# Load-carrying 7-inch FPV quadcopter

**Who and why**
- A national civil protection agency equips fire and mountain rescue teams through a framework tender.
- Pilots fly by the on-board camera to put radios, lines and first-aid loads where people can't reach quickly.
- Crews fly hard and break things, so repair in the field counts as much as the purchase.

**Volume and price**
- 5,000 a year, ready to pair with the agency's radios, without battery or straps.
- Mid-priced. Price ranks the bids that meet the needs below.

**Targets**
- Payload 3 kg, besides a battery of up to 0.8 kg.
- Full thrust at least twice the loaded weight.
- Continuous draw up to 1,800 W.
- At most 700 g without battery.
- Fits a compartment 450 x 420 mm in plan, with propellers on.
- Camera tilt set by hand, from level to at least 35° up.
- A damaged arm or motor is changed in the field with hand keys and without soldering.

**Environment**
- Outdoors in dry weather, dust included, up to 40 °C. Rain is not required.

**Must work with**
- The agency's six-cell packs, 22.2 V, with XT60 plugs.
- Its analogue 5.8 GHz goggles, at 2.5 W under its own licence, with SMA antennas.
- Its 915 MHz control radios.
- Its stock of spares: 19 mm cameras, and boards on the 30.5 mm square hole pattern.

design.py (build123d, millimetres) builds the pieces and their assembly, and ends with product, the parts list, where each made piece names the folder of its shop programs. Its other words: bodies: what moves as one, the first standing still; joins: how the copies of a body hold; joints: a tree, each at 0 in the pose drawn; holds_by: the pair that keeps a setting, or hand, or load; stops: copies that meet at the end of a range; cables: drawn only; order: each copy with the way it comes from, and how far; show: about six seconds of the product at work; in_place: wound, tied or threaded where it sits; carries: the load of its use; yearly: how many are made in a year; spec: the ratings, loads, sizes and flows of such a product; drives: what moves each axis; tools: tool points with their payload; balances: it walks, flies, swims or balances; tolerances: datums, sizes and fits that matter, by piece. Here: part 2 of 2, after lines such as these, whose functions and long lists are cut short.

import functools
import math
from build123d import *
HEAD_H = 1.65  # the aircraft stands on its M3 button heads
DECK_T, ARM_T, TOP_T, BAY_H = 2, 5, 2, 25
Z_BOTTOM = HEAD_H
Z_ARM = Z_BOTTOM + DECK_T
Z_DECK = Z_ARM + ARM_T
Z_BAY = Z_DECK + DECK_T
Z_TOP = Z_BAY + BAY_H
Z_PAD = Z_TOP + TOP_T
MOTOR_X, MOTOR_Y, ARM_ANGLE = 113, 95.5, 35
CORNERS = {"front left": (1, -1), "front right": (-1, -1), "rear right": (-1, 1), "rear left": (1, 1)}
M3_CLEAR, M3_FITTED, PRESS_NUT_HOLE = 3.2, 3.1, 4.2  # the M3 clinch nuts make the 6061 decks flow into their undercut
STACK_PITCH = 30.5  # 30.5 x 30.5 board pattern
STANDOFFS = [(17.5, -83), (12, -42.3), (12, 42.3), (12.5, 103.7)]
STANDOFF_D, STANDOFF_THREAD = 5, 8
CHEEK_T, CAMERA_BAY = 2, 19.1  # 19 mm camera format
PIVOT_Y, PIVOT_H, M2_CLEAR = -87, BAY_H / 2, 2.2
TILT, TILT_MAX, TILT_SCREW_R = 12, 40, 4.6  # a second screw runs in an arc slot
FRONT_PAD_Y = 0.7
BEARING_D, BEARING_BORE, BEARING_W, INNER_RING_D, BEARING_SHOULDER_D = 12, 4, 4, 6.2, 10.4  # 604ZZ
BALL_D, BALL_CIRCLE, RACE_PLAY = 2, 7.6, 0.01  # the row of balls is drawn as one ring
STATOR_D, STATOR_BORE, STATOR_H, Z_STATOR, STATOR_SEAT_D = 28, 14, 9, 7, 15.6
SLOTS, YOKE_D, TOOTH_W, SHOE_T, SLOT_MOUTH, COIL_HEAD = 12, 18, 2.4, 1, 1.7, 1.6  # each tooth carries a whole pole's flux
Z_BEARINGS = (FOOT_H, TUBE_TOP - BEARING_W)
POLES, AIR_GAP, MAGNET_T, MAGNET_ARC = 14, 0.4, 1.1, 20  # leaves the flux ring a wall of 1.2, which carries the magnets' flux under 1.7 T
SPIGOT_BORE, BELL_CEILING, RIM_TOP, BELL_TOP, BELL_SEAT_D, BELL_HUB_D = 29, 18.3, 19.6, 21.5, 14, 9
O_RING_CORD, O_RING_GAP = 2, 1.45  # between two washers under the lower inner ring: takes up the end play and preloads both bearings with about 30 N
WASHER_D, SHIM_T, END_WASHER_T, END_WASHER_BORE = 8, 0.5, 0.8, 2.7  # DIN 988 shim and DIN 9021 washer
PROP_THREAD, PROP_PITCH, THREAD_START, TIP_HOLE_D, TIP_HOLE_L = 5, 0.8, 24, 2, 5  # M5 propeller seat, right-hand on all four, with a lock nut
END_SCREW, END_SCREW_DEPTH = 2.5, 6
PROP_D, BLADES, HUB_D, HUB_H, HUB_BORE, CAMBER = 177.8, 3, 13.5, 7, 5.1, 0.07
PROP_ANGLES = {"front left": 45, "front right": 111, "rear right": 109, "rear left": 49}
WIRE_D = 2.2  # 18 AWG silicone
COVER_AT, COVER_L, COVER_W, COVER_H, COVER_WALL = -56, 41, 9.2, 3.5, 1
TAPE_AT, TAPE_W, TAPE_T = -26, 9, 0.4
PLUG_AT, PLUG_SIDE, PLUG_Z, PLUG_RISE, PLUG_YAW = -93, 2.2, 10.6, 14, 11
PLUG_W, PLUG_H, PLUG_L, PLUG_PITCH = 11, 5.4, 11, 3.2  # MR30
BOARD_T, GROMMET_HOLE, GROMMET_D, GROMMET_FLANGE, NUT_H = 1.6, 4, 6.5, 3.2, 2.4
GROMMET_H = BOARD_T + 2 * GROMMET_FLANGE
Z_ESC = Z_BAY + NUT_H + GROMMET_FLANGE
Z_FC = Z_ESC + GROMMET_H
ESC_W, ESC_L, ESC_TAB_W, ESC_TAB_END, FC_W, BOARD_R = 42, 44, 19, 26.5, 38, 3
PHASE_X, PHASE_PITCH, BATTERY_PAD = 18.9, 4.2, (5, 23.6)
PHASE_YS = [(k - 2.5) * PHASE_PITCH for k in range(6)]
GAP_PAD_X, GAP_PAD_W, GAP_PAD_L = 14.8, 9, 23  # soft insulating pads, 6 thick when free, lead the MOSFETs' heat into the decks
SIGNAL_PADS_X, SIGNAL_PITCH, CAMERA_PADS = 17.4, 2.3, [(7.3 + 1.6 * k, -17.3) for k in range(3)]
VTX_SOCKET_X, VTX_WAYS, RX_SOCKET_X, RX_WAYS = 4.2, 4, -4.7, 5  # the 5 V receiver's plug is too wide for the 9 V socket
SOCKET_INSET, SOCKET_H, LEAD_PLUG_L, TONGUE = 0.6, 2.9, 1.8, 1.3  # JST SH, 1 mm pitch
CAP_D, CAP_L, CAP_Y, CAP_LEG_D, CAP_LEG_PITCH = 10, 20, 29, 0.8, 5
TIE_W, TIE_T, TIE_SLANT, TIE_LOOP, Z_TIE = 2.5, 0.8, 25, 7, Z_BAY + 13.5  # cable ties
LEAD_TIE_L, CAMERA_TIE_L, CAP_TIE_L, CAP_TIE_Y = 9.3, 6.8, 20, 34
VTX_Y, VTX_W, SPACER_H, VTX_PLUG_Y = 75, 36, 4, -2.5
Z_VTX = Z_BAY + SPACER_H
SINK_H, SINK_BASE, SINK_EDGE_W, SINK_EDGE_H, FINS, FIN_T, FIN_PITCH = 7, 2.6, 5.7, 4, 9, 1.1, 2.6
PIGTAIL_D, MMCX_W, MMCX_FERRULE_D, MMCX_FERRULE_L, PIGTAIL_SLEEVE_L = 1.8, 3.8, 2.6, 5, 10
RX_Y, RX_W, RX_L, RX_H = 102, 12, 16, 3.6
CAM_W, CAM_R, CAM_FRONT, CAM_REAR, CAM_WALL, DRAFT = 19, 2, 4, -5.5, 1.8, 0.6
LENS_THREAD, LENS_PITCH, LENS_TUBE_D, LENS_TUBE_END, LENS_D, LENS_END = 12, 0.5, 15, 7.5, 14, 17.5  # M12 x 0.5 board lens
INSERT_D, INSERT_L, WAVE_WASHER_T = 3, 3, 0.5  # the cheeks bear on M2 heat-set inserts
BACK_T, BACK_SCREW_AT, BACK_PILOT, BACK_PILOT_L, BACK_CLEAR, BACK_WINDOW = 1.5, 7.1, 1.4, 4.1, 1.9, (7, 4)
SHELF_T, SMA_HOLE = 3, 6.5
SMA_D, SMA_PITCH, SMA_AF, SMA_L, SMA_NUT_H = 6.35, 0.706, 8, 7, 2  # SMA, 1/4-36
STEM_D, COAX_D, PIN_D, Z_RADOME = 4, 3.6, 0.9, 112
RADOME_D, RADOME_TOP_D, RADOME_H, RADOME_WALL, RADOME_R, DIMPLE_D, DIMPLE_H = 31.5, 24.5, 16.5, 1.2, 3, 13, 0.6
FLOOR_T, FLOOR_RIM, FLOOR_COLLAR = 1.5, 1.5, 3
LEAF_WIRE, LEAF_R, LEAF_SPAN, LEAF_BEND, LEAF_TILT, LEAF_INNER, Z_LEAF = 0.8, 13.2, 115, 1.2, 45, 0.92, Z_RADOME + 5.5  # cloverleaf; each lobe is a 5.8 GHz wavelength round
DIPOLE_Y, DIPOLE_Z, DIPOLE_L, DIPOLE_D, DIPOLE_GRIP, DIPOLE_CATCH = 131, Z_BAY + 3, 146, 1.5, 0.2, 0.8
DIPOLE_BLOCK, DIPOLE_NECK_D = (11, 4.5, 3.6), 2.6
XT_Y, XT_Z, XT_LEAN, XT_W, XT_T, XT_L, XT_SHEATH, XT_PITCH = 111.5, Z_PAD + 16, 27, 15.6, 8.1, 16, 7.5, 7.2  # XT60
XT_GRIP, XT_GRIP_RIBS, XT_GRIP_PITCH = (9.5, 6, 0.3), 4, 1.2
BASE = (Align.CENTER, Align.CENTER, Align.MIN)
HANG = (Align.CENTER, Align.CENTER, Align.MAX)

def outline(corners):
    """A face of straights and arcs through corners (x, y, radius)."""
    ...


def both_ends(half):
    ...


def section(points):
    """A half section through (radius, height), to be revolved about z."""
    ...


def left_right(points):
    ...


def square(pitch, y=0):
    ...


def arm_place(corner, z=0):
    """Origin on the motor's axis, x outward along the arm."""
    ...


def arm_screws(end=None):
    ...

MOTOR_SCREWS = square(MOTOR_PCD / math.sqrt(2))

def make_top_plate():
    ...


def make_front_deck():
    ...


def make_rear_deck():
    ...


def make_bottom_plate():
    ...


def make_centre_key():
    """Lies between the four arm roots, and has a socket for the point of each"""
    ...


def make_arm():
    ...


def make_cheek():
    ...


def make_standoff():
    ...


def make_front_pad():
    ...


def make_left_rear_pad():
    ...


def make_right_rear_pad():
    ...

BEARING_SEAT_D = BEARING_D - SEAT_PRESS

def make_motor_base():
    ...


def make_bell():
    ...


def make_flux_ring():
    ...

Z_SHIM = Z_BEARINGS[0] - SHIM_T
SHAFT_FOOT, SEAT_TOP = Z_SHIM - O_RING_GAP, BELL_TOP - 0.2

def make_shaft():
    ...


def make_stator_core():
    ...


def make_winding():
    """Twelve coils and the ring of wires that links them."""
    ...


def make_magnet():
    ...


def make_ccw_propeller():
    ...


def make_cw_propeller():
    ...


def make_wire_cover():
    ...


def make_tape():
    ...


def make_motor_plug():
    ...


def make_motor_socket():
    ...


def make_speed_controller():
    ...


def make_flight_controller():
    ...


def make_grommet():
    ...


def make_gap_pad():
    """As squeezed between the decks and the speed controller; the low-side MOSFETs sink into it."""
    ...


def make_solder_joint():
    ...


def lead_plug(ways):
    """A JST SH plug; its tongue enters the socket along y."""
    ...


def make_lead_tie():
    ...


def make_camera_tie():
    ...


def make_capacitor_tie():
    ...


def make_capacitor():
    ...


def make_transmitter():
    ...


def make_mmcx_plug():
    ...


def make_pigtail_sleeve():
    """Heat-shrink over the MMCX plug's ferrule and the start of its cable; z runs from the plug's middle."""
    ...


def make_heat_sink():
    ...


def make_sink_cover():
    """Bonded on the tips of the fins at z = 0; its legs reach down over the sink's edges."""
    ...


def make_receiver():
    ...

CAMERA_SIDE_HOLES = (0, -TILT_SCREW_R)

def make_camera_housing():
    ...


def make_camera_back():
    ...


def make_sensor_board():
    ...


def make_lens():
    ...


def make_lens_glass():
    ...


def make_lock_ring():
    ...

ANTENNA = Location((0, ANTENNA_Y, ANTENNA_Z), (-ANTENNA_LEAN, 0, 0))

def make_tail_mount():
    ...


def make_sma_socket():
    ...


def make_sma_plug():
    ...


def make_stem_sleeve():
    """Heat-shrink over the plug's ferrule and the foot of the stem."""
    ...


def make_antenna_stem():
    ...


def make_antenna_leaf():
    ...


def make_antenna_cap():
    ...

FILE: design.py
def make_antenna_floor():
    rim, bore, collar = RADOME_D / 2 - RADOME_WALL - 0.1, (STEM_D + 0.1) / 2, FLOOR_T + FLOOR_COLLAR
    with BuildPart() as floor:
        revolve(section([(bore, 0), (RADOME_D / 2 - 0.8, 0), (RADOME_D / 2, 0.8), (RADOME_D / 2, FLOOR_T), (rim, FLOOR_T), (rim - 0.1, FLOOR_T + FLOOR_RIM), (rim - 1, FLOOR_T + FLOOR_RIM),
                         (rim - 1.1, FLOOR_T), (bore + 1.2, FLOOR_T), (bore + 1.1, collar), (bore, collar)]), Axis.Z)
    return floor.part


def make_dipole():
    with BuildPart() as dipole:
        Box(*DIPOLE_BLOCK)
        fillet(dipole.edges(), 1)
        Cylinder(DIPOLE_D / 2, DIPOLE_L - 2, rotation=(0, 90, 0))
        with GridLocations(DIPOLE_L - 10, 1, 2, 1):
            Cylinder(1.3, 10, rotation=(0, 90, 0))  # end caps
        Cylinder(DIPOLE_NECK_D / 2, 7, rotation=(90, 0, 0), align=BASE)
    return dipole.part


def xt60_outline(inset):
    w, t = XT_W / 2 - inset, XT_T / 2 - inset
    return outline(both_ends([(w, t, 0.5), (2.6 - w, t, 0.5), (-w, t - 2.6, 0.5)]))


def make_xt60_body():
    with BuildPart() as body:
        extrude(xt60_outline(0), XT_L)
        extrude(Plane.XY.offset(XT_L) * xt60_outline(0.8), -XT_L / 2, mode=Mode.SUBTRACT)
        width, height, depth = XT_GRIP
        with BuildSketch(Plane.XZ.offset(XT_T / 2), Plane.XZ.offset(depth - XT_T / 2)):  # a ribbed grip in each broad face
            with Locations((1, XT_L / 4)):
                RectangleRounded(width, height, 0.5)
                with GridLocations(1, XT_GRIP_PITCH, 1, XT_GRIP_RIBS):
                    Rectangle(width - 1.5, XT_GRIP_PITCH / 2, mode=Mode.SUBTRACT)
        extrude(amount=-depth, mode=Mode.SUBTRACT)
        with GridLocations(XT_PITCH, 1, 2, 1):
            Hole(3.5 / 2)
    return body.part


def make_xt60_pin():
    with BuildPart() as pin:
        Cylinder(3.5 / 2, XT_L - 1, align=BASE)
        fillet(pin.edges().sort_by(Axis.Z)[-1], 1)
        with Locations((0, 0, XT_L)):
            Box(0.5, 4, 6, align=HANG, mode=Mode.SUBTRACT)
    return pin.part


def make_xt60_sheath():
    with BuildPart() as sheath:
        extrude(xt60_outline(0), -XT_SHEATH, taper=2)
        with GridLocations(XT_PITCH, 1, 2, 1):
            Hole(4.5 / 2)
    return sheath.part


# ======== Standard parts


def screw(d, length, head_d, head_h, socket, domed=True):
    with BuildPart() as part:
        with BuildSketch(Plane.XZ):
            with BuildLine():
                Polyline((socket * 0.65, head_h), (0, head_h), (0, -length), (d / 2 - 0.3, -length), (d / 2, 0.3 - length), (d / 2, 0), (head_d / 2, 0), (head_d / 2, 0.25 if domed else head_h))
                if domed:
                    RadiusArc((head_d / 2, 0.25), (socket * 0.65, head_h), -head_d * 0.55)
                else:
                    Line((head_d / 2, head_h), (socket * 0.65, head_h))
            make_face()
        revolve(axis=Axis.Z)
        with BuildSketch(Plane.XY.offset(head_h)):
            RegularPolygon(socket / 2, 6, major_radius=False)
        extrude(amount=-head_h * 0.65, mode=Mode.SUBTRACT)
    return part.part


def m3_screw(length):
    return screw(3, length, 5.7, HEAD_H, 2)


def nut(d, across_flats, height):
    with BuildPart() as part:
        with BuildSketch():
            RegularPolygon(across_flats / 2, 6, major_radius=False)
        extrude(amount=height)
        Hole(d / 2)
    return part.part


def ring(bore, outside, height):
    with BuildPart() as part:
        Cylinder(outside / 2, height, align=BASE)
        Hole(bore / 2)
    return part.part


def make_bearing_outer_ring():
    """With its balls, and its shields, which lie below the ring's faces."""
    inner, lip, outer = INNER_RING_D / 2 + 0.1, BEARING_SHOULDER_D / 2 - 0.2, BEARING_D / 2
    with BuildPart() as part:
        revolve(section([(inner, 0.3), (lip, 0.3), (lip, 0), (outer - 0.2, 0), (outer, 0.2), (outer, BEARING_W - 0.2), (outer - 0.2, BEARING_W), (lip, BEARING_W), (lip, BEARING_W - 0.3), (inner, BEARING_W - 0.3)]), Axis.Z)
        with Locations((0, 0, BEARING_W / 2)):
            Torus(BALL_CIRCLE / 2, BALL_D / 2)
    return part.part


def make_bearing_inner_ring():
    with BuildPart() as part:
        Cylinder(INNER_RING_D / 2, BEARING_W, align=BASE)
        Hole(BEARING_BORE / 2)
        with Locations((0, 0, BEARING_W / 2)):
            Torus(BALL_CIRCLE / 2, BALL_D / 2 + RACE_PLAY, mode=Mode.SUBTRACT)
    return part.part


def make_o_ring():
    with BuildPart() as part:
        Torus((BEARING_BORE + O_RING_CORD) / 2, O_RING_CORD / 2)
    return part.part


def make_insert():
    with BuildPart() as part:
        Cylinder(INSERT_D / 2, INSERT_L, align=HANG)
        Hole(2 / 2)
    return part.part


def make_press_nut():
    with BuildPart() as part:
        Cylinder(6.3 / 2, 1.5, align=BASE)
        Cylinder(PRESS_NUT_HOLE / 2, 0.9, align=HANG)
        Hole(3 / 2)
    return part.part


def make_propeller_nut():
    with BuildPart() as part:
        add(nut(PROP_THREAD, 8, 5))
        revolve(section([(2.5, 0), (5.9, 0), (5.9, 1), (3.9, 1.9), (3.9, 6.2), (3.2, 7), (2.5, 7)]), Axis.Z)
    return part.part


# ======== Places

MOTORS = [arm_place(c, Z_DECK) for c in CORNERS]
SEATS = {c: Location((sx * MOTOR_X, sy * MOTOR_Y, Z_DECK + BELL_TOP), PROP_ANGLES[c]) for c, (sx, sy) in CORNERS.items()}
CLOCKWISE, ANTICLOCKWISE = ("front left", "rear right"), ("front right", "rear left")
PLUGS = [arm_place(c, Z_ARM) * Pos(PLUG_AT, sx * sy * PLUG_SIDE, PLUG_Z) * Rot(0, 0, -sx * sy * PLUG_YAW) * Rot(0, PLUG_RISE, 0) for c, (sx, sy) in CORNERS.items()]
CAMERA = Location((0, PIVOT_Y, Z_BAY + PIVOT_H), (90 - TILT, 0, 0))
POWER_PLUG = Location((0, XT_Y, XT_Z), (-XT_LEAN, 0, 0)) * Pos(0, 0, XT_SHEATH)
MMCX = Pos(VTX_W / 2 + 0.5, VTX_Y + VTX_PLUG_Y, Z_VTX)
UNDER = Rot(180, 0, 0)
CHEEK_FACE = CAMERA_BAY / 2 + CHEEK_T
Z_CAP = Z_ESC + BOARD_T + CAP_LEG_D / 2


def camera_side(side, y, x):
    return CAMERA * Pos(side * x, y, 0) * Rot(0, side * 90, 0)


def tie_place(side, end, length):
    """Slantwise round a middle standoff and the lead that passes inboard of it."""
    x, y = STANDOFFS[2]
    return Location((side * (x + STANDOFF_D / 2 - length / 2), end * y, Z_TIE), (-TIE_SLANT, 0, 0))


if __name__ == "__main__":
    arm, cheek, standoff, front_pad, press_nut = make_arm(), make_cheek(), make_standoff(), make_front_pad(), make_press_nut()
    base, bell, flux_ring, shaft, core, winding, magnet = make_motor_base(), make_bell(), make_flux_ring(), make_shaft(), make_stator_core(), make_winding(), make_magnet()
    outer_ring, inner_ring, o_ring = make_bearing_outer_ring(), make_bearing_inner_ring(), make_o_ring()
    cw, ccw, prop_nut = make_cw_propeller(), make_ccw_propeller(), make_propeller_nut()
    cover, tape, plug, socket = make_wire_cover(), make_tape(), make_motor_plug(), make_motor_socket()
    grommet, joint, leaf, xt60_pin, spacer = make_grommet(), make_solder_joint(), make_antenna_leaf(), make_xt60_pin(), ring(M3_CLEAR, 5, SPACER_H)
    ribbon_plug, vtx_plug, gap_pad = lead_plug(8), lead_plug(VTX_WAYS), make_gap_pad()
    m3x8, m3x12, m3x32, m3_nut = m3_screw(8), m3_screw(12), m3_screw(32), nut(3, 5.5, NUT_H)
    end_screw, end_washer, shim = screw(END_SCREW, 5, 4.7, 1.4, 1.5), ring(END_WASHER_BORE, WASHER_D, END_WASHER_T), ring(BEARING_BORE, WASHER_D, SHIM_T)
    insert, wave_washer, lead_tie = make_insert(), ring(M2_CLEAR, 5, WAVE_WASHER_T), make_lead_tie()
    m2x5, back_screw = screw(2, 5, 3.8, 2, 1.5, domed=False), screw(1.7, 5, 3.2, 1.4, 1.2)
    assembly = Compound(children=[
        Pos(0, 0, Z_BOTTOM) * make_bottom_plate(),  # Bottom plate-1
        Pos(0, 0, Z_ARM) * make_centre_key(),  # Centre key-1
        *[arm_place(c, Z_ARM) * arm for c in CORNERS],  # Arm
        Pos(0, 0, Z_DECK) * make_front_deck(),  # Front deck-1
        Pos(0, 0, Z_DECK) * make_rear_deck(),  # Rear deck-1
        *[Pos(x, y, Z_BAY) * press_nut for x, y in arm_screws()],  # Press nut
        *[Pos(x, y, Z_BOTTOM) * UNDER * m3x12 for x, y in arm_screws()],  # Arm screw
        *[Pos(x, y, Z_BAY) * standoff for x, y in left_right(STANDOFFS)],  # Standoff
        *[Pos(x, y, Z_DECK) * UNDER * m3x8 for x, y in left_right(STANDOFFS)],  # Deck screw
        Pos(0, 0, Z_TOP) * make_top_plate(),  # Top plate-1
        *[Pos(x, y, Z_PAD) * m3x8 for x, y in left_right(STANDOFFS)],  # Top screw
        *[Location((0, FRONT_PAD_Y, Z_PAD), turn) * front_pad for turn in (0, 180)],  # Front pad
        Pos(0, 0, Z_PAD) * make_left_rear_pad(),  # Left rear pad-1
        Pos(0, 0, Z_PAD) * make_right_rear_pad(),  # Right rear pad-1
        *[m * base for m in MOTORS],  # Motor base
        *[m * Pos(x, y, -ARM_T) * UNDER * m3x8 for m in MOTORS for x, y in MOTOR_SCREWS],  # Motor screw
        *[m * core for m in MOTORS],  # Stator core
        *[m * winding for m in MOTORS],  # Stator winding
        *[m * Pos(0, 0, z) * outer_ring for m in MOTORS for z in Z_BEARINGS],  # Bearing outer ring
        *[m * Pos(0, 0, z) * inner_ring for m in MOTORS for z in Z_BEARINGS],  # Bearing inner ring
        *[m * shaft for m in MOTORS],  # Motor shaft
        *[m * bell for m in MOTORS],  # Motor bell
        *[m * flux_ring for m in MOTORS],  # Flux ring
        *[m * Rot(0, 0, k * 360 / POLES - MAGNET_ARC / 2) * magnet for m in MOTORS for k in range(POLES)],  # Magnet
        *[m * Pos(0, 0, Z_SHIM) * shim for m in MOTORS],  # Bearing shim
        *[m * Pos(0, 0, Z_SHIM - O_RING_GAP / 2) * o_ring for m in MOTORS],  # Preload ring
        *[m * Pos(0, 0, SHAFT_FOOT) * UNDER * end_washer for m in MOTORS],  # End washer
        *[m * Pos(0, 0, SHAFT_FOOT - END_WASHER_T) * UNDER * end_screw for m in MOTORS],  # End screw
        *[SEATS[c] * cw for c in CLOCKWISE],  # CW propeller
        *[SEATS[c] * ccw for c in ANTICLOCKWISE],  # CCW propeller
        *[SEATS[c] * Pos(0, 0, HUB_H) * prop_nut for c in CORNERS],  # Propeller nut
        *[m * Pos(COVER_AT, 0, 0) * cover for m in MOTORS],  # Wire cover
        *[m * Pos(TAPE_AT, 0, 0) * tape for m in MOTORS],  # Tape band
        *[p * plug for p in PLUGS],  # Motor plug
        *[p * Rot(0, 0, 180) * socket for p in PLUGS],  # Motor socket
        *[Pos(x, y, Z_BOTTOM) * UNDER * m3x32 for x, y in square(STACK_PITCH)],  # Stack screw
        *[Pos(x, y, z) * m3_nut for z in (Z_BAY, Z_BAY + NUT_H + 2 * GROMMET_H) for x, y in square(STACK_PITCH)],  # Stack nut
        *[Pos(x, y, z - GROMMET_FLANGE) * grommet for z in (Z_ESC, Z_FC) for x, y in square(STACK_PITCH)],  # Grommet
        *[Pos(side * GAP_PAD_X, 0, Z_BAY) * gap_pad for side in (1, -1)],  # Thermal pad
        Pos(0, 0, Z_ESC) * make_speed_controller(),  # Speed controller-1
        *[Pos(side * PHASE_X, y, Z_ESC + BOARD_T) * joint for side in (1, -1) for y in PHASE_YS],  # Solder joint
        Location((0, CAP_Y, Z_CAP), (-90, 0, 0)) * make_capacitor(),  # Capacitor-1
        Pos(0, 0, Z_FC) * make_flight_controller(),  # Flight controller-1
        *[Pos(0, SOCKET_INSET - length / 2, z + BOARD_T) * ribbon_plug for length, z in ((ESC_L, Z_ESC), (FC_W, Z_FC))],  # Ribbon plug
        Location((VTX_SOCKET_X, FC_W / 2 - SOCKET_INSET, Z_FC + BOARD_T), 180) * vtx_plug,  # Lead plug-1
        Location((RX_SOCKET_X, FC_W / 2 - SOCKET_INSET, Z_FC + BOARD_T), 180) * lead_plug(RX_WAYS),  # Receiver plug-1
        Pos(0, VTX_Y - VTX_W / 2, Z_VTX - SOCKET_H) * vtx_plug,  # Transmitter plug-1
        *[Pos(x, y, Z_BAY) * spacer for x, y in square(STACK_PITCH, VTX_Y)],  # Spacer
        Pos(0, VTX_Y, Z_VTX) * make_transmitter(),  # Video transmitter-1
        Pos(0, VTX_Y, Z_VTX + BOARD_T) * make_heat_sink(),  # Heat sink-1
        Pos(0, VTX_Y, Z_VTX + BOARD_T + SINK_H) * make_sink_cover(),  # Sink cover-1
        *[Pos(x, y, Z_DECK) * UNDER * m3x12 for x, y in square(STACK_PITCH, VTX_Y)],  # Transmitter screw
        MMCX * make_mmcx_plug(),  # MMCX plug-1
        MMCX * Pos(MMCX_W / 2, 0, 0) * Rot(-90, 0, 0) * make_pigtail_sleeve(),  # Pigtail sleeve-1
        Pos(0, RX_Y, Z_BAY) * make_receiver(),  # Receiver-1
        *[Location(Plane.YZ.offset(x)) * Pos(0, Z_BAY) * cheek for x in (CAMERA_BAY / 2, -CAMERA_BAY / 2 - CHEEK_T)],  # Cheek
        CAMERA * make_camera_housing(),  # Camera housing-1
        CAMERA * make_camera_back(),  # Camera back-1
        CAMERA * make_sensor_board(),  # Sensor board-1
        CAMERA * make_lens(),  # Lens-1
        CAMERA * make_lens_glass(),  # Lens glass-1
        CAMERA * Pos(0, 0, LENS_TUBE_END) * make_lock_ring(),  # Lock ring-1
        *[CAMERA * Pos(x, y, CAM_REAR - BACK_T) * UNDER * back_screw for x, y in square(2 * BACK_SCREW_AT)],  # Back screw
        *[camera_side(side, y, CAMERA_BAY / 2) * insert for y in CAMERA_SIDE_HOLES for side in (1, -1)],  # Camera insert
        *[camera_side(side, 0, CHEEK_FACE) * wave_washer for side in (1, -1)],  # Wave washer
        *[camera_side(side, y, CHEEK_FACE + (0 if y else WAVE_WASHER_T)) * m2x5 for y in CAMERA_SIDE_HOLES for side in (1, -1)],  # Camera screw
        CAMERA * Pos(0, SOCKET_H / 2, CAM_REAR - BACK_T) * Rot(90, 0, 0) * lead_plug(3),  # Camera plug-1
        *[tie_place(side, 1, LEAD_TIE_L) * lead_tie for side in (1, -1)],  # Lead tie
        tie_place(1, -1, CAMERA_TIE_L) * make_camera_tie(),  # Camera tie-1
        Location((0, CAP_TIE_Y, Z_CAP), (90, 0, 0)) * make_capacitor_tie(),  # Capacitor tie-1
        Pos(0, 0, Z_BAY) * make_tail_mount(),  # Tail mount-1
        ANTENNA * make_sma_socket(),  # SMA socket-1
        ANTENNA * nut(SMA_D, SMA_AF, SMA_NUT_H),  # SMA nut-1
        ANTENNA * make_sma_plug(),  # SMA plug-1
        ANTENNA * make_stem_sleeve(),  # Stem sleeve-1
        ANTENNA * make_antenna_stem(),  # Antenna stem-1
        ANTENNA * Pos(0, 0, Z_RADOME) * make_antenna_floor(),  # Antenna floor-1
        *[ANTENNA * Location((0, 0, Z_LEAF), turn) * Rot(LEAF_TILT, 0, 0) * leaf for turn in (0, 120, 240)],  # Antenna leaf
        ANTENNA * Pos(0, 0, Z_RADOME + FLOOR_T) * make_antenna_cap(),  # Antenna cap-1
        Pos(0, DIPOLE_Y, DIPOLE_Z) * make_dipole(),  # Dipole-1
        POWER_PLUG * make_xt60_body(),  # XT60 body-1
        *[POWER_PLUG * Pos(side * XT_PITCH / 2, 0, 0) * xt60_pin for side in (1, -1)],  # XT60 pin
        POWER_PLUG * make_xt60_sheath(),  # XT60 sheath-1
    ])


# ======== Cables


def at(place, point, way, body="frame"):
    """A point of a cable and its direction, given in a piece's place."""
    start = (place * Pos(*point)).position
    return [body, list(start), list(((place * Pos(*(Vector(point) + Vector(way)))).position - start).normalized())]


def via(point, way):
    return at(Location(), point, way)


def cable(d, colour, *through):
    return {"d": d, "finish": f"{colour} plastic", "through": list(through)}


def phase_wires():
    """From each pad inboard over the MOSFETs and round the grommet to the socket, and from the plug along the arm to the winding."""
    z = Z_ESC + BOARD_T + WIRE_D + 0.2
    bends = [[((12.4, 11.7, z), (-1, 0.8)), ((9.9, 17, z), (0, 1))], [((12.3, 7.7, z + 0.5), (-1, 0.6)), ((7.9, 16, z + 1.2), (0, 1))], [((11.7, 4, z), (-1, 0.6)), ((6, 14.3, z), (0, 1))]]
    for (sx, sy), motor, plug in zip(CORNERS.values(), MOTORS, PLUGS):
        for k in range(3):
            lane = sx * sy * (k - 1)
            yield cable(WIRE_D, "black", via((sx * (PHASE_X - 0.3), sy * PHASE_YS[5 - k], z - 0.7), (-sx, 0.3 * sy * (k / 2 - 1), 0.22)),
                        *[via((sx * x, sy * y, height), (sx * dx, sy * dy, 0)) for (x, y, height), (dx, dy) in bends[k]], at(plug, (2 - PLUG_L, lane * PLUG_PITCH, 0), (1, 0, 0)))
            lying = [at(motor, (s, lane * (WIRE_D + 0.05), WIRE_D / 2 + 0.05), (1, 0, 0)) for s in (COVER_AT - COVER_L / 2 + 3, TAPE_AT + TAPE_W / 2 + 2)]
            yield cable(WIRE_D, "black", at(plug, (PLUG_L - 2, lane * PLUG_PITCH, 0), (1, 0, 0)), *lying, at(motor, (-11, lane * (WIRE_D + 0.05), Z_STATOR - COIL_HEAD - 0.6), (1, 0, 0.9)))


def battery_leads():
    d, top, (post_x, post_y) = 4.2, Z_TOP - 4.5, STANDOFFS[2]
    beside = post_x - (STANDOFF_D + d) / 2
    for side, colour in ((1, "red"), (-1, "black")):
        yield cable(d, colour, via((side * (BATTERY_PAD[0] + 1), BATTERY_PAD[1], Z_ESC - d / 2), (side * 0.2, 1, 0)), via((side * beside, post_y, Z_TIE), (0, 1, 0.85)), via((side * 4, 66, top - 1), (-side * 0.1, 1, 0)),
                    via((side * 2.3, 90, top - 2.8), (0, 1, 0.03)), via((side * 2.4, 105.6, Z_PAD + 0.7), (0, 0.48, 1)), at(POWER_PLUG, (side * XT_PITCH / 2, 0, -XT_SHEATH), (0, 0, 1)), at(POWER_PLUG, (side * XT_PITCH / 2, 0, 0), (0, 0, 1)))


def signal_leads():
    d, lower, upper, (post_x, post_y) = 0.9, Z_ESC + BOARD_T + SOCKET_H / 2, Z_FC + BOARD_T + SOCKET_H / 2, STANDOFFS[2]
    beside = post_x - (STANDOFF_D + d) / 2
    for k, colour in enumerate(("red", "black", "white", "white", "white", "white", "yellow", "green")):
        yield cable(d, colour, via((k - 3.5, -ESC_L / 2 - 0.5, lower), (0, -1, 0)), via((k - 3.5, -ESC_L / 2 - 4.6, (lower + upper) / 2), (0, 0, 1)), via((k - 3.5, -ESC_L / 2 - 0.5, upper), (0, 1, 0)),
                    via((k - 3.5, -FC_W / 2 - 0.5, upper), (0, 1, 0)))
    for k, (colour, dx, dz) in enumerate((("red", -0.8, 0), ("black", 0, -0.6), ("yellow", 0, 0.6))):
        yield cable(d, colour, via((*CAMERA_PADS[k], Z_FC + BOARD_T + d / 2), (0, -1, 0.35)), via((beside + dx, -post_y, Z_TIE + dz), (0, -1, -0.85)), via((k - 3, -63, Z_BAY + 5.5), (-0.1, -1, 0)),
                    at(CAMERA, (k - 1, 0, CAM_REAR - BACK_T - 1), (0, 0, 1), "camera"))
    for k, colour in enumerate(("red", "black", "yellow", "white")):
        yield cable(d, colour, via((VTX_SOCKET_X + (VTX_WAYS - 1) / 2 - k, FC_W / 2 + 0.5, upper), (0, 1, 0)), via((1.5 - k, 46, Z_BAY + 15), (0, 1, -0.1)), via((1.5 - k, 51, Z_BAY + 8), (0, 0, -1)),
                    via((1.5 - k, VTX_Y - VTX_W / 2 - 1, Z_VTX - SOCKET_H / 2), (0, 1, 0)))
    for k, colour in enumerate(("red", "black", "white", "green")):
        yield cable(d, colour, via((RX_SOCKET_X + (RX_WAYS - 1) / 2 - k, FC_W / 2 + 0.5, upper), (0, 1, 0)), via((-12.5 - k, 33, Z_BAY + 15.5), (-0.6, 1, -0.2)), via((-16.2 - k, 43, Z_BAY + 8.5), (0, 1, -0.8)), via((-7 - k, 56, Z_BAY + 1), (0.5, 1, 0)),
                    via((1.5 - k, RX_Y - RX_L / 2, Z_BAY + 1.2), (0, 1, 0)))

def antenna_leads():
    yield cable(PIGTAIL_D, "#a8734f", *[at(MMCX, (MMCX_W / 2, y, 0), (0, 1, 0)) for y in (MMCX_FERRULE_L, MMCX_W / 2 + PIGTAIL_SLEEVE_L)], via((20.7, 92.7, Z_BAY + 9.1), (-0.05, 0.5, 1)),
                via((16.2, 94.2, Z_BAY + 17.1), (-1, -0.05, 0.65)), via((4.7, 96.4, Z_BAY + 16.8), (-1, 0.5, -0.8)), at(ANTENNA, (0, -7, -SHELF_T - 4.5), (0, 1, 0)))
    yield cable(1.1, "black", via((0, RX_Y + RX_L / 2, Z_BAY + 1.8), (0, 1, 0)), via((0, 117, Z_BAY + 2.3), (0, 1, 0.1)), via((0, DIPOLE_Y - 7, DIPOLE_Z), (0, 1, 0)))


# ======== Product


def copies(name, first, last=None):
    return [f"{name}-{k}" for k in (range(1, first + 1) if last is None else range(first, last + 1))]


def made(folder, material, finish, **more):
    return {"folder": folder, "material": material, "finish": finish, **more}


def bought(name, material, finish, grams, **more):
    return {"bought": name, "material": material, "finish": finish, "grams": grams, **more}


def thread(male, d, pitch, start, end):
    return {"male": male, "d": d, "pitch": pitch, "from": [0, 0, start], "to": [0, 0, end]}


def put(names, way=None, travel=40):
    return {"put": [names] if isinstance(names, str) else names, **({"from": list(way), "travel": travel} if way else {})}


UP, DOWN = (0, 0, 1), (0, 0, -1)
LENS_WAY, ANTENNA_WAY = Plane(CAMERA).z_dir, Plane(ANTENNA).z_dir
LAMINATE = "phenolic laminate"
ARM_ALLOY, DECK_ALLOY, FRAME_BLACK = "aluminium 7075-T6", "aluminium 6061-T6", "#242527 anodised"
PROP_PLASTIC = "PA6-GF30"  # black glass-filled nylon, as on load-carrying propellers of this size
STATOR = "2809 wound stator, 12 slots, 1300 KV, 25.2 V 1000 W brushless motor"
XT60, MR30, LENS, STEM = "XT60H-M battery plug 60 A", "MR30 three-pin connector pair 30 A", "M12 camera lens 2.1 mm", "RG402 coaxial stem with SMA plug"
PIGTAIL = "MMCX right-angle plug with its sleeve"
PROPELLERS = {1: "CW propeller-1", 2: "CCW propeller-1", 3: "CW propeller-2", 4: "CCW propeller-2"}
MOTOR_NUMBERS = dict(enumerate(CORNERS, 1))


def magnets(n):
    return copies("Magnet", POLES * (n - 1) + 1, POLES * n)


def rotor(n):
    return [f"{name}-{n}" for name in ("Motor shaft", "Bearing shim", "Preload ring", "Motor bell", "Flux ring", "End washer", "End screw", "Propeller nut")] + copies("Bearing inner ring", 2 * n - 1, 2 * n) + magnets(n) + [PROPELLERS[n]]


def motor_joins(n):
    # The outer rings are pressed in with anaerobic retaining compound, since their aluminium seats open as the motor warms
    return [[f"Stator core-{n}", f"Motor base-{n}", "glue"], [f"Motor shaft-{n}", f"Motor bell-{n}", "press"], [f"Flux ring-{n}", f"Motor bell-{n}", "glue"],
            *[[outer, f"Motor base-{n}", "press"] for outer in copies("Bearing outer ring", 2 * n - 1, 2 * n)], *[[m, f"Flux ring-{n}", "glue"] for m in magnets(n)],
            [f"Wire cover-{n}", f"Arm-{n}", "glue"], [f"Tape band-{n}", f"Arm-{n}", "glue"]]


def thread_locks():
    """Medium-strength thread lock on each metal thread that shakes; it comes undone with the key."""
    pairs = [(f"{screw}-{k}", f"{seat}-{k}") for screw, seat, count in (("End screw", "Motor shaft", 4), ("Arm screw", "Press nut", 8), ("Deck screw", "Standoff", 8), ("Top screw", "Standoff", 8)) for k in range(1, count + 1)]
    pairs += [(f"Motor screw-{k + 1}", f"Motor base-{k // 4 + 1}") for k in range(16)] + [(f"Stack nut-{k + 1}", f"Stack screw-{k % 4 + 1}") for k in range(8)]
    return [[*pair, "glue"] for pair in pairs + [(name, "Heat sink-1") for name in copies("Transmitter screw", 4)]]


def motor_steps(n):
    bearing = lambda k: [f"Bearing outer ring-{k}", f"Bearing inner ring-{k}"]
    # When its glue has cured, each rotor is balanced to 3 mg with epoxy putty in the ring's skirt; the putty isn't drawn
    return [{"group": f"rotor {n}", "steps": [put(f"Motor bell-{n}"), put(f"Motor shaft-{n}", DOWN, 25), put(f"Flux ring-{n}", DOWN, 20), put(magnets(n), DOWN, 20)]},
            {"group": f"motor {n}", "steps": [put(f"Motor base-{n}"), put(bearing(2 * n - 1), DOWN, 15), put(bearing(2 * n), UP, 15), put([f"Stator core-{n}", f"Stator winding-{n}"], UP, 20),
                                              put(f"@rotor {n}", UP, 25), *[put(f"{name}-{n}", DOWN, 15) for name in ("Bearing shim", "Preload ring", "End washer", "End screw")]]}]


def deck_steps(name, first):
    return {"group": name.lower(), "steps": [put(f"{name}-1"), put(copies("Press nut", first, first + 3), UP, 10), put(copies("Standoff", first, first + 3), UP, 10), put(copies("Deck screw", first, first + 3), DOWN, 15)]}


product = {
    "name": "7-inch FPV quadcopter",
    "yearly": 5000,
    "pieces": {
        "Bottom plate": made("bottom_plate", DECK_ALLOY, FRAME_BLACK),
        "Centre key": made("centre_key", ARM_ALLOY, FRAME_BLACK),
        "Arm": made("arm", ARM_ALLOY, FRAME_BLACK),
        "Front deck": made("front_deck", DECK_ALLOY, FRAME_BLACK),
        "Rear deck": made("rear_deck", DECK_ALLOY, FRAME_BLACK),
        "Top plate": made("top_plate", ARM_ALLOY, "#55565a anodised"),
        "Cheek": made("cheek", LAMINATE, "#242527 plastic"),
        "Standoff": made("standoff", "aluminium 6061-T6", "#1c1c1e anodised"),
        "Front pad": made("front_pad", "rubber EPDM", "black rubber"),
        "Left rear pad": made("left_rear_pad", "rubber EPDM", "black rubber"),
        "Right rear pad": made("right_rear_pad", "rubber EPDM", "black rubber"),
        "Motor base": made("motor_base", "aluminium 7075-T6", "#1c1c1e anodised"),
        "Motor bell": made("motor_bell", "aluminium 7075-T6", "#1c1c1e anodised"),
        "Flux ring": made("flux_ring", "mild steel S235", "black paint"),
        "Motor shaft": made("motor_shaft", "stainless steel 420", "stainless steel"),
        "CW propeller": made("cw_propeller", PROP_PLASTIC, "black plastic"),
        "CCW propeller": made("ccw_propeller", PROP_PLASTIC, "black plastic"),
        "Wire cover": made("wire_cover", "PC", "#2c2d30 plastic"),
        "Speed controller": made("speed_controller", "FR4", "black plastic"),
        "Flight controller": made("flight_controller", "FR4", "black plastic"),
        "Heat sink": made("heat_sink", "aluminium 6063-T6", "#961420 anodised"),
        "Sink cover": made("sink_cover", "aluminium 5052-H32", "#1c1c1e anodised"),
        "Camera housing": made("camera_housing", "PC-ABS", "black plastic", threads=[thread(False, LENS_THREAD, LENS_PITCH, LENS_TUBE_END, CAM_FRONT - CAM_WALL)]),
        "Camera back": made("camera_back", "PC-ABS", "black plastic"),
        "Tail mount": made("tail_mount", "TPU", "#242527 plastic"),
        "Antenna cap": made("antenna_cap", "ABS", "#2a2a2c plastic"),
        "Antenna floor": made("antenna_floor", "ABS", "#2a2a2c plastic"),
        "Antenna leaf": made("antenna_leaf", "copper", "copper"),
        "Press nut": {"bought": "CLINCH M3", "finish": "stainless steel"},
        "Arm screw": {"bought": "ISO7380 M3x12", "finish": "stainless steel"},
        "Deck screw": {"bought": "ISO7380 M3x8", "finish": "stainless steel"},
        "Top screw": {"bought": "ISO7380 M3x8", "finish": "stainless steel"},
        "Motor screw": {"bought": "ISO7380 M3x8", "finish": "blackened steel"},
        "Stack screw": {"bought": "ISO7380 M3x32", "finish": "blackened steel"},
        "Transmitter screw": {"bought": "ISO7380 M3x12", "finish": "blackened steel"},
        "Stack nut": {"bought": "ISO4032 M3", "finish": "blackened steel"},
        "End screw": {"bought": "ISO7380 M2.5x5"},
        "End washer": bought("DIN 9021 washer 2.7 x 8 x 0.8", "stainless steel 304", "stainless steel", 0.28),
        "Bearing shim": bought("DIN 988 shim washer 4 x 8 x 0.5", "stainless steel 304", "stainless steel", 0.15),
        "Preload ring": {"bought": "ORING 4x2", "material": "silicone", "finish": "black rubber"},  # 70 Shore A
        "Camera screw": {"bought": "ISO4762 M2x5", "finish": "blackened steel"},
        "Camera insert": {"bought": "INSERT M2x3"},
        "Wave washer": {"bought": "DIN137 M2", "finish": "blackened steel"},  # locks the pivot screw; all four screws are slackened to set the tilt
        "Back screw": {"bought": "TAPPING 1.7x5", "finish": "blackened steel"},
        "Propeller nut": bought("DIN 6926 M5 flanged lock nut", "steel", "#d8dadc paint", 1.9, threads=[thread(False, PROP_THREAD, PROP_PITCH, 0, 7)]),
        "Bearing outer ring": bought("ball bearing 604ZZ 4 x 12 x 4", "bearing steel 100Cr6", "steel", 1.7),
        "Bearing inner ring": bought("ball bearing 604ZZ 4 x 12 x 4", "bearing steel 100Cr6", "steel", 0.5),
        "Stator core": bought(STATOR, "electrical steel M270-35A", "#2b3a33 paint", 16.7),
        "Stator winding": bought(STATOR, "copper", "#8a2f1c paint", 10.4),
        "Magnet": bought("N52H arc magnet 9 x 5.4 x 1.1", "neodymium", "nickel", 0.38),
        "Tape band": bought("cloth harness tape 9 mm", "fabric", "black fabric", 0.1),
        "Motor plug": bought(MR30, "PA6", "#2e2f31 plastic", 1.2),
        "Motor socket": bought(MR30, "PA6", "#2e2f31 plastic", 1.2),
        "Grommet": bought("silicone board grommet M3 x 8", "silicone", "black rubber", 0.2),
        "Thermal pad": bought("silicone thermal gap pad 6 W/mK, 23 x 9 x 6, self-adhesive", "silicone", "black rubber", 3.7),
        "Solder joint": bought("lead-free solder SAC305", "tin", "chrome", 0.1),  # melted in place
        "Capacitor": bought("low-ESR capacitor 1000 uF 35 V, 10 x 20", "aluminium", "black plastic", 3),
        "Ribbon plug": bought("JST SH plug, 8 ways", "PA6", "white plastic", 0.1),
        "Lead plug": bought("JST SH plug, 4 ways", "PA6", "white plastic", 0.05),
        "Receiver plug": bought("JST SH plug, 5 ways", "PA6", "white plastic", 0.06),
        "Transmitter plug": bought("JST SH plug, 4 ways", "PA6", "white plastic", 0.05),
        "Camera plug": bought("JST SH plug, 3 ways", "PA6", "white plastic", 0.05),
        **dict.fromkeys(("Lead tie", "Camera tie", "Capacitor tie"), bought("cable tie 2.5 x 100", "PA6", "black plastic", 0.15)),
        "Spacer": bought("nylon spacer M3 x 4", "PA6", "black plastic", 0.1),
        "Video transmitter": bought("5.8 GHz video transmitter module 2.5 W, 9 V", "FR4", "#7a1820 plastic", 8),
        "MMCX plug": bought(PIGTAIL, "brass", "gold", 0.6),
        "Pigtail sleeve": bought(PIGTAIL, "PVC", "black plastic", 0.05),
        "Receiver": bought("915 MHz radio receiver 5 V 0.5 W in heat-shrink", "FR4", "black plastic", 1.5),
        "Sensor board": bought("1/2.8 inch 1200 TVL camera sensor board 5 V 0.6 W", "FR4", "green plastic", 1),
        "Lens": bought(LENS, "aluminium", "#3a3a3c paint", 2.5, threads=[thread(True, LENS_THREAD, LENS_PITCH, 1, LENS_END - 6.5)]),
        "Lens glass": bought(LENS, "glass", "#10131c plastic", 0.4),
        "Lock ring": bought("M12 x 0.5 lens lock ring", "aluminium", "#3a3a3c paint", 0.4, threads=[thread(False, LENS_THREAD, LENS_PITCH, 0, 2.2)]),
        "SMA socket": bought("SMA right-angle bulkhead socket", "brass", "gold", 3, threads=[thread(True, SMA_D, SMA_PITCH, SMA_L, -SHELF_T)]),
        "SMA nut": bought("SMA bulkhead nut 1/4-36", "brass", "gold", 0.4, threads=[thread(False, SMA_D, SMA_PITCH, 0, SMA_NUT_H)]),
        "SMA plug": bought(STEM, "brass", "gold", 2.5, threads=[thread(False, SMA_D, SMA_PITCH, SMA_NUT_H + 0.8, SMA_L)]),
        "Stem sleeve": bought(STEM, "PVC", "black plastic", 0.2),
        "Antenna stem": bought(STEM, "copper", "black plastic", 5),
        "Dipole": bought("915 MHz T dipole antenna", "TPE", "black plastic", 3),
        "XT60 body": bought(XT60, "PA6", "#ffd21a plastic", 1.6),
        "XT60 pin": bought(XT60, "brass", "gold", 1.1),
        "XT60 sheath": bought(XT60, "PA6", "#3c3c3e plastic", 0.7),
    },
    "bodies": {
        "frame": ["Bottom plate-1"],
        **{f"{corner} rotor": rotor(n) for n, corner in MOTOR_NUMBERS.items()},
        "camera": ["Camera housing-1", "Camera back-1", "Sensor board-1", "Lens-1", "Lens glass-1", "Lock ring-1", "Camera plug-1", *copies("Back screw", 4), *copies("Camera insert", 4),
                   *copies("Camera screw", 4), *copies("Wave washer", 2)],
    },
    "joins": [
        *[join for n in MOTOR_NUMBERS for join in motor_joins(n)],
        *[[f"Press nut-{k}", "Front deck-1" if k < 5 else "Rear deck-1", "press"] for k in range(1, 9)],
        *[[pad, "Top plate-1", "glue"] for pad in (*copies("Front pad", 2), "Left rear pad-1", "Right rear pad-1")],
        *[[part, "Speed controller-1", "solder"] for part in (*copies("Solder joint", 12), "Capacitor-1")],
        *[[leaf, "Antenna stem-1", "solder"] for leaf in copies("Antenna leaf", 3)],
        *thread_locks(),
        *[[name, "Camera housing-1", "press"] for name in copies("Camera insert", 4)],  # knurled and melted in
        ["Sensor board-1", "Camera housing-1", "glue"],
        ["Antenna floor-1", "Antenna stem-1", "glue"], ["Antenna cap-1", "Antenna floor-1", "weld"], ["Dipole-1", "Tail mount-1", "snap"],
        ["Receiver-1", "Rear deck-1", "glue"],  # double-sided tape, as under the pads and wire covers
        *[[pad, deck, "glue"] for pad in copies("Thermal pad", 2) for deck in ("Front deck-1", "Rear deck-1")],
        ["Sink cover-1", "Heat sink-1", "glue"],  # heat-conducting adhesive
        ["MMCX plug-1", "Video transmitter-1", "press"],  # it snaps in on a spring ring of its own
        ["Lead tie-1", "Standoff-5", "tie"], ["Lead tie-2", "Standoff-6", "tie"], ["Camera tie-1", "Standoff-3", "tie"],
        ["Capacitor tie-1", "Capacitor-1", "tie"],  # round the can and both battery leads
    ],
    "joints": [
        *[{"name": f"{corner} motor", "type": "hinge", "on": "frame", "moves": f"{corner} rotor", "at": list(m.position), "axis": list(DOWN if corner in CLOCKWISE else UP)} for corner, m in zip(CORNERS, MOTORS)],
        {"name": "camera tilt", "type": "hinge", "on": "frame", "moves": "camera", "at": list(CAMERA.position), "axis": [-1, 0, 0], "range": [-TILT, TILT_MAX - TILT], "holds_by": ["Camera screw-3", "Cheek-1"]},
    ],
    "stops": [{"joint": "camera tilt", "at": end, "between": ["Camera screw-3", "Cheek-1"]} for end in (-TILT, TILT_MAX - TILT)],
    # 7.3 mN m/A: 26 A continuous, 52 A for five seconds; 21,500 rpm at full throttle
    "drives": [{"joint": f"{corner} motor", "by": [f"Stator core-{n}", f"Flux ring-{n}"], "rated": 0.19, "peak": 0.38, "speed": 129000, "brake": False} for n, corner in MOTOR_NUMBERS.items()],
    "tools": [{"on": "Top plate-1", "at": [0, 0, Z_PAD], "payload_kg": 3}],
    "balances": True,  # it flies
    # Battery, not fitted, 22.2 V (25.2 full), 53 A in a hover with pack and payload, up to 208 A for five seconds, after which the flight controller eases it back towards 60 A: XT60 and two 12 AWG leads to the speed controller; 1000 uF and a 26 V suppressor across its pads.
    # Motors, 26 A each, 52 A for five seconds: a bridge of six 40 V, 1.8 mOhm MOSFETs each, by three 18 AWG silicone wires, which lie on the metal arm, through an MR30 pair.
    # A phase conducts for two thirds of the time, 21 A and 42 A rms. The peak is over the plugs' ratings and is borne as a burst only: in five seconds an MR30 contact warms by about 25 K and a wire by 70 K.
    # The bridges' heat goes through two thermal pads into the decks, and on into the arms under the propellers.
    # No brakes; back-EMF takes the place of encoders.
    # Ribbon: battery voltage (0.7 A of the plug's 1 A), ground, four throttle lines, current signal and one spare wire between speed controller and flight controller.
    # 5 V, 1.6 A, from the flight controller: camera (0.12 A; supply, ground, video) and receiver (0.1 A; supply, ground, two serial lines, in a five-way plug). Two diodes feed the logic from this rail or from USB, whose data lines pass an ESD array.
    # 9 V, 1.6 A, from the flight controller: video transmitter (1 A; supply, ground, video, data), with a coaxial pigtail to the SMA socket.
    # 3.3 V on each board: processors, inertial sensor, barometer, log memory, display chip. 10 V on the speed controller: gate drivers.
    # Stop: the radio's disarm switch or a lost link stops the throttle lines and the bridges open; the XT60 is the isolator, and there is no fuse.
    "cables": [*battery_leads(), *phase_wires(), *signal_leads(), *antenna_leads()],
    "order": [
        *[step for n in MOTOR_NUMBERS for step in motor_steps(n)],
        deck_steps("Front deck", 1), deck_steps("Rear deck", 5),
        {"group": "speed controller", "steps": [put("Speed controller-1"), put(copies("Grommet", 4), UP, 12), put("Capacitor-1", UP, 15), put(copies("Solder joint", 12), UP, 10)]},
        {"group": "flight controller", "steps": [put("Flight controller-1"), put(copies("Grommet", 5, 8), UP, 12)]},
        {"group": "camera", "steps": [put("Camera housing-1"), put(["Camera insert-1", "Camera insert-3"], (1, 0, 0), 6), put(["Camera insert-2", "Camera insert-4"], (-1, 0, 0), 6),
                                      put("Sensor board-1", -LENS_WAY, 15), put("Camera back-1", -LENS_WAY, 15), put(copies("Back screw", 4), -LENS_WAY, 12),
                                      put("Lock ring-1", LENS_WAY, 10), put(["Lens-1", "Lens glass-1"], LENS_WAY, 20), put("Cheek-1", (1, 0, 0), 10), put("Cheek-2", (-1, 0, 0), 10),
                                      put("Wave washer-1", (1, 0, 0), 5), put("Wave washer-2", (-1, 0, 0), 5), put(["Camera screw-1", "Camera screw-3"], (1, 0, 0), 10), put(["Camera screw-2", "Camera screw-4"], (-1, 0, 0), 10)]},
        {"group": "tail", "steps": [put("Tail mount-1"), put("SMA socket-1", -ANTENNA_WAY, 25), put("SMA nut-1", ANTENNA_WAY, 25), put("Dipole-1", (0, 1, 0), 15)]},
        {"group": "antenna", "steps": [put(["Antenna stem-1", "SMA plug-1", "Stem sleeve-1"]), put("Antenna floor-1", ANTENNA_WAY, 15), put(copies("Antenna leaf", 3), ANTENNA_WAY, 15), put("Antenna cap-1", ANTENNA_WAY, 25)]},
        # The stack screws stand on their heads as pilots for key and decks. Their nuts stay finger tight until each arm has slid, point first, into its socket, which holds it for its screws.
        put("Bottom plate-1"), put(copies("Stack screw", 4), DOWN), put("Centre key-1", UP), put("@front deck", UP), put("@rear deck", UP), put(copies("Stack nut", 4), UP),
        *[step for n, m in enumerate(MOTORS, 1) for step in (put(f"Arm-{n}", Plane(m).x_dir), put(copies("Arm screw", 2 * n - 1, 2 * n), DOWN, 20))],
        *[put(f"@motor {n}", UP) for n in MOTOR_NUMBERS], put(copies("Motor screw", 16), DOWN, 15),
        put(copies("Thermal pad", 2), UP), put("@speed controller", UP), put(copies("Wire cover", 4), UP), {"put": copies("Tape band", 4), "in_place": "wound"},
        *[put([f"Motor plug-{n}", f"Motor socket-{n}"], UP) for n in MOTOR_NUMBERS],
        put("@flight controller", UP), put(copies("Stack nut", 5, 8), UP), put(copies("Ribbon plug", 2), (0, -1, 0), 5), put(["Lead plug-1", "Receiver plug-1"], (0, 1, 0), 5),
        put(copies("Spacer", 4), UP), put("Video transmitter-1", UP), put("Heat sink-1", UP), put(copies("Transmitter screw", 4), DOWN, 20), put("Sink cover-1", UP),
        put(["MMCX plug-1", "Pigtail sleeve-1"], (1, 0, 0), 10), put("Transmitter plug-1", (0, -1, 0), 3), put("Receiver-1", UP), put("@tail", UP), put("@camera", UP), put("Camera plug-1", -LENS_WAY, 5),
        {"put": [*copies("Lead tie", 2), "Camera tie-1", "Capacitor tie-1"], "in_place": "tied"},
        put("Top plate-1", UP), put(copies("Top screw", 8), UP, 15), put([*copies("Front pad", 2), "Left rear pad-1", "Right rear pad-1"], UP, 10),
        put("@antenna", ANTENNA_WAY, 20), put(["XT60 body-1", *copies("XT60 pin", 2), "XT60 sheath-1"], (1, 0, 0), 30),
        put(list(PROPELLERS.values()), UP), put(copies("Propeller nut", 4), UP, 20),
    ],
    "show": [
        {"move": {"camera tilt": TILT_MAX - TILT}, "seconds": 1},
        {"move": {f"{corner} motor": 360 for corner in CORNERS}, "seconds": 1.5},
        {"move": {f"{corner} motor": 3600 for corner in CORNERS}, "seconds": 3, "steady": True},
        {"move": {"camera tilt": 0}, "seconds": 0.8},
    ],
    # Both bearing seats are bored to the M6 band of the bearing's outside diameter
    "tolerances": {"Motor base": {"features": [{"at": [BEARING_SEAT_D / 2, 0, z + BEARING_W / 2], "size": "JS6"} for z in Z_BEARINGS]}},
    "carries": [{"on": ["Top plate-1"], "newtons": 87}],  # pack and payload, 3.8 of 4.5 kg, press with 84 N at the full thrust of 100 N
    # 700 g at most without the battery; 1,332 W is what the XT60 carries at its nominal 60 A
    "spec": {"grams": 700, "volts": 22.2, "watts": 1332, "loads": [{"on": f"Motor bell-{n}", "newtons": 25, "way": list(UP)} for n in MOTOR_NUMBERS]},
}
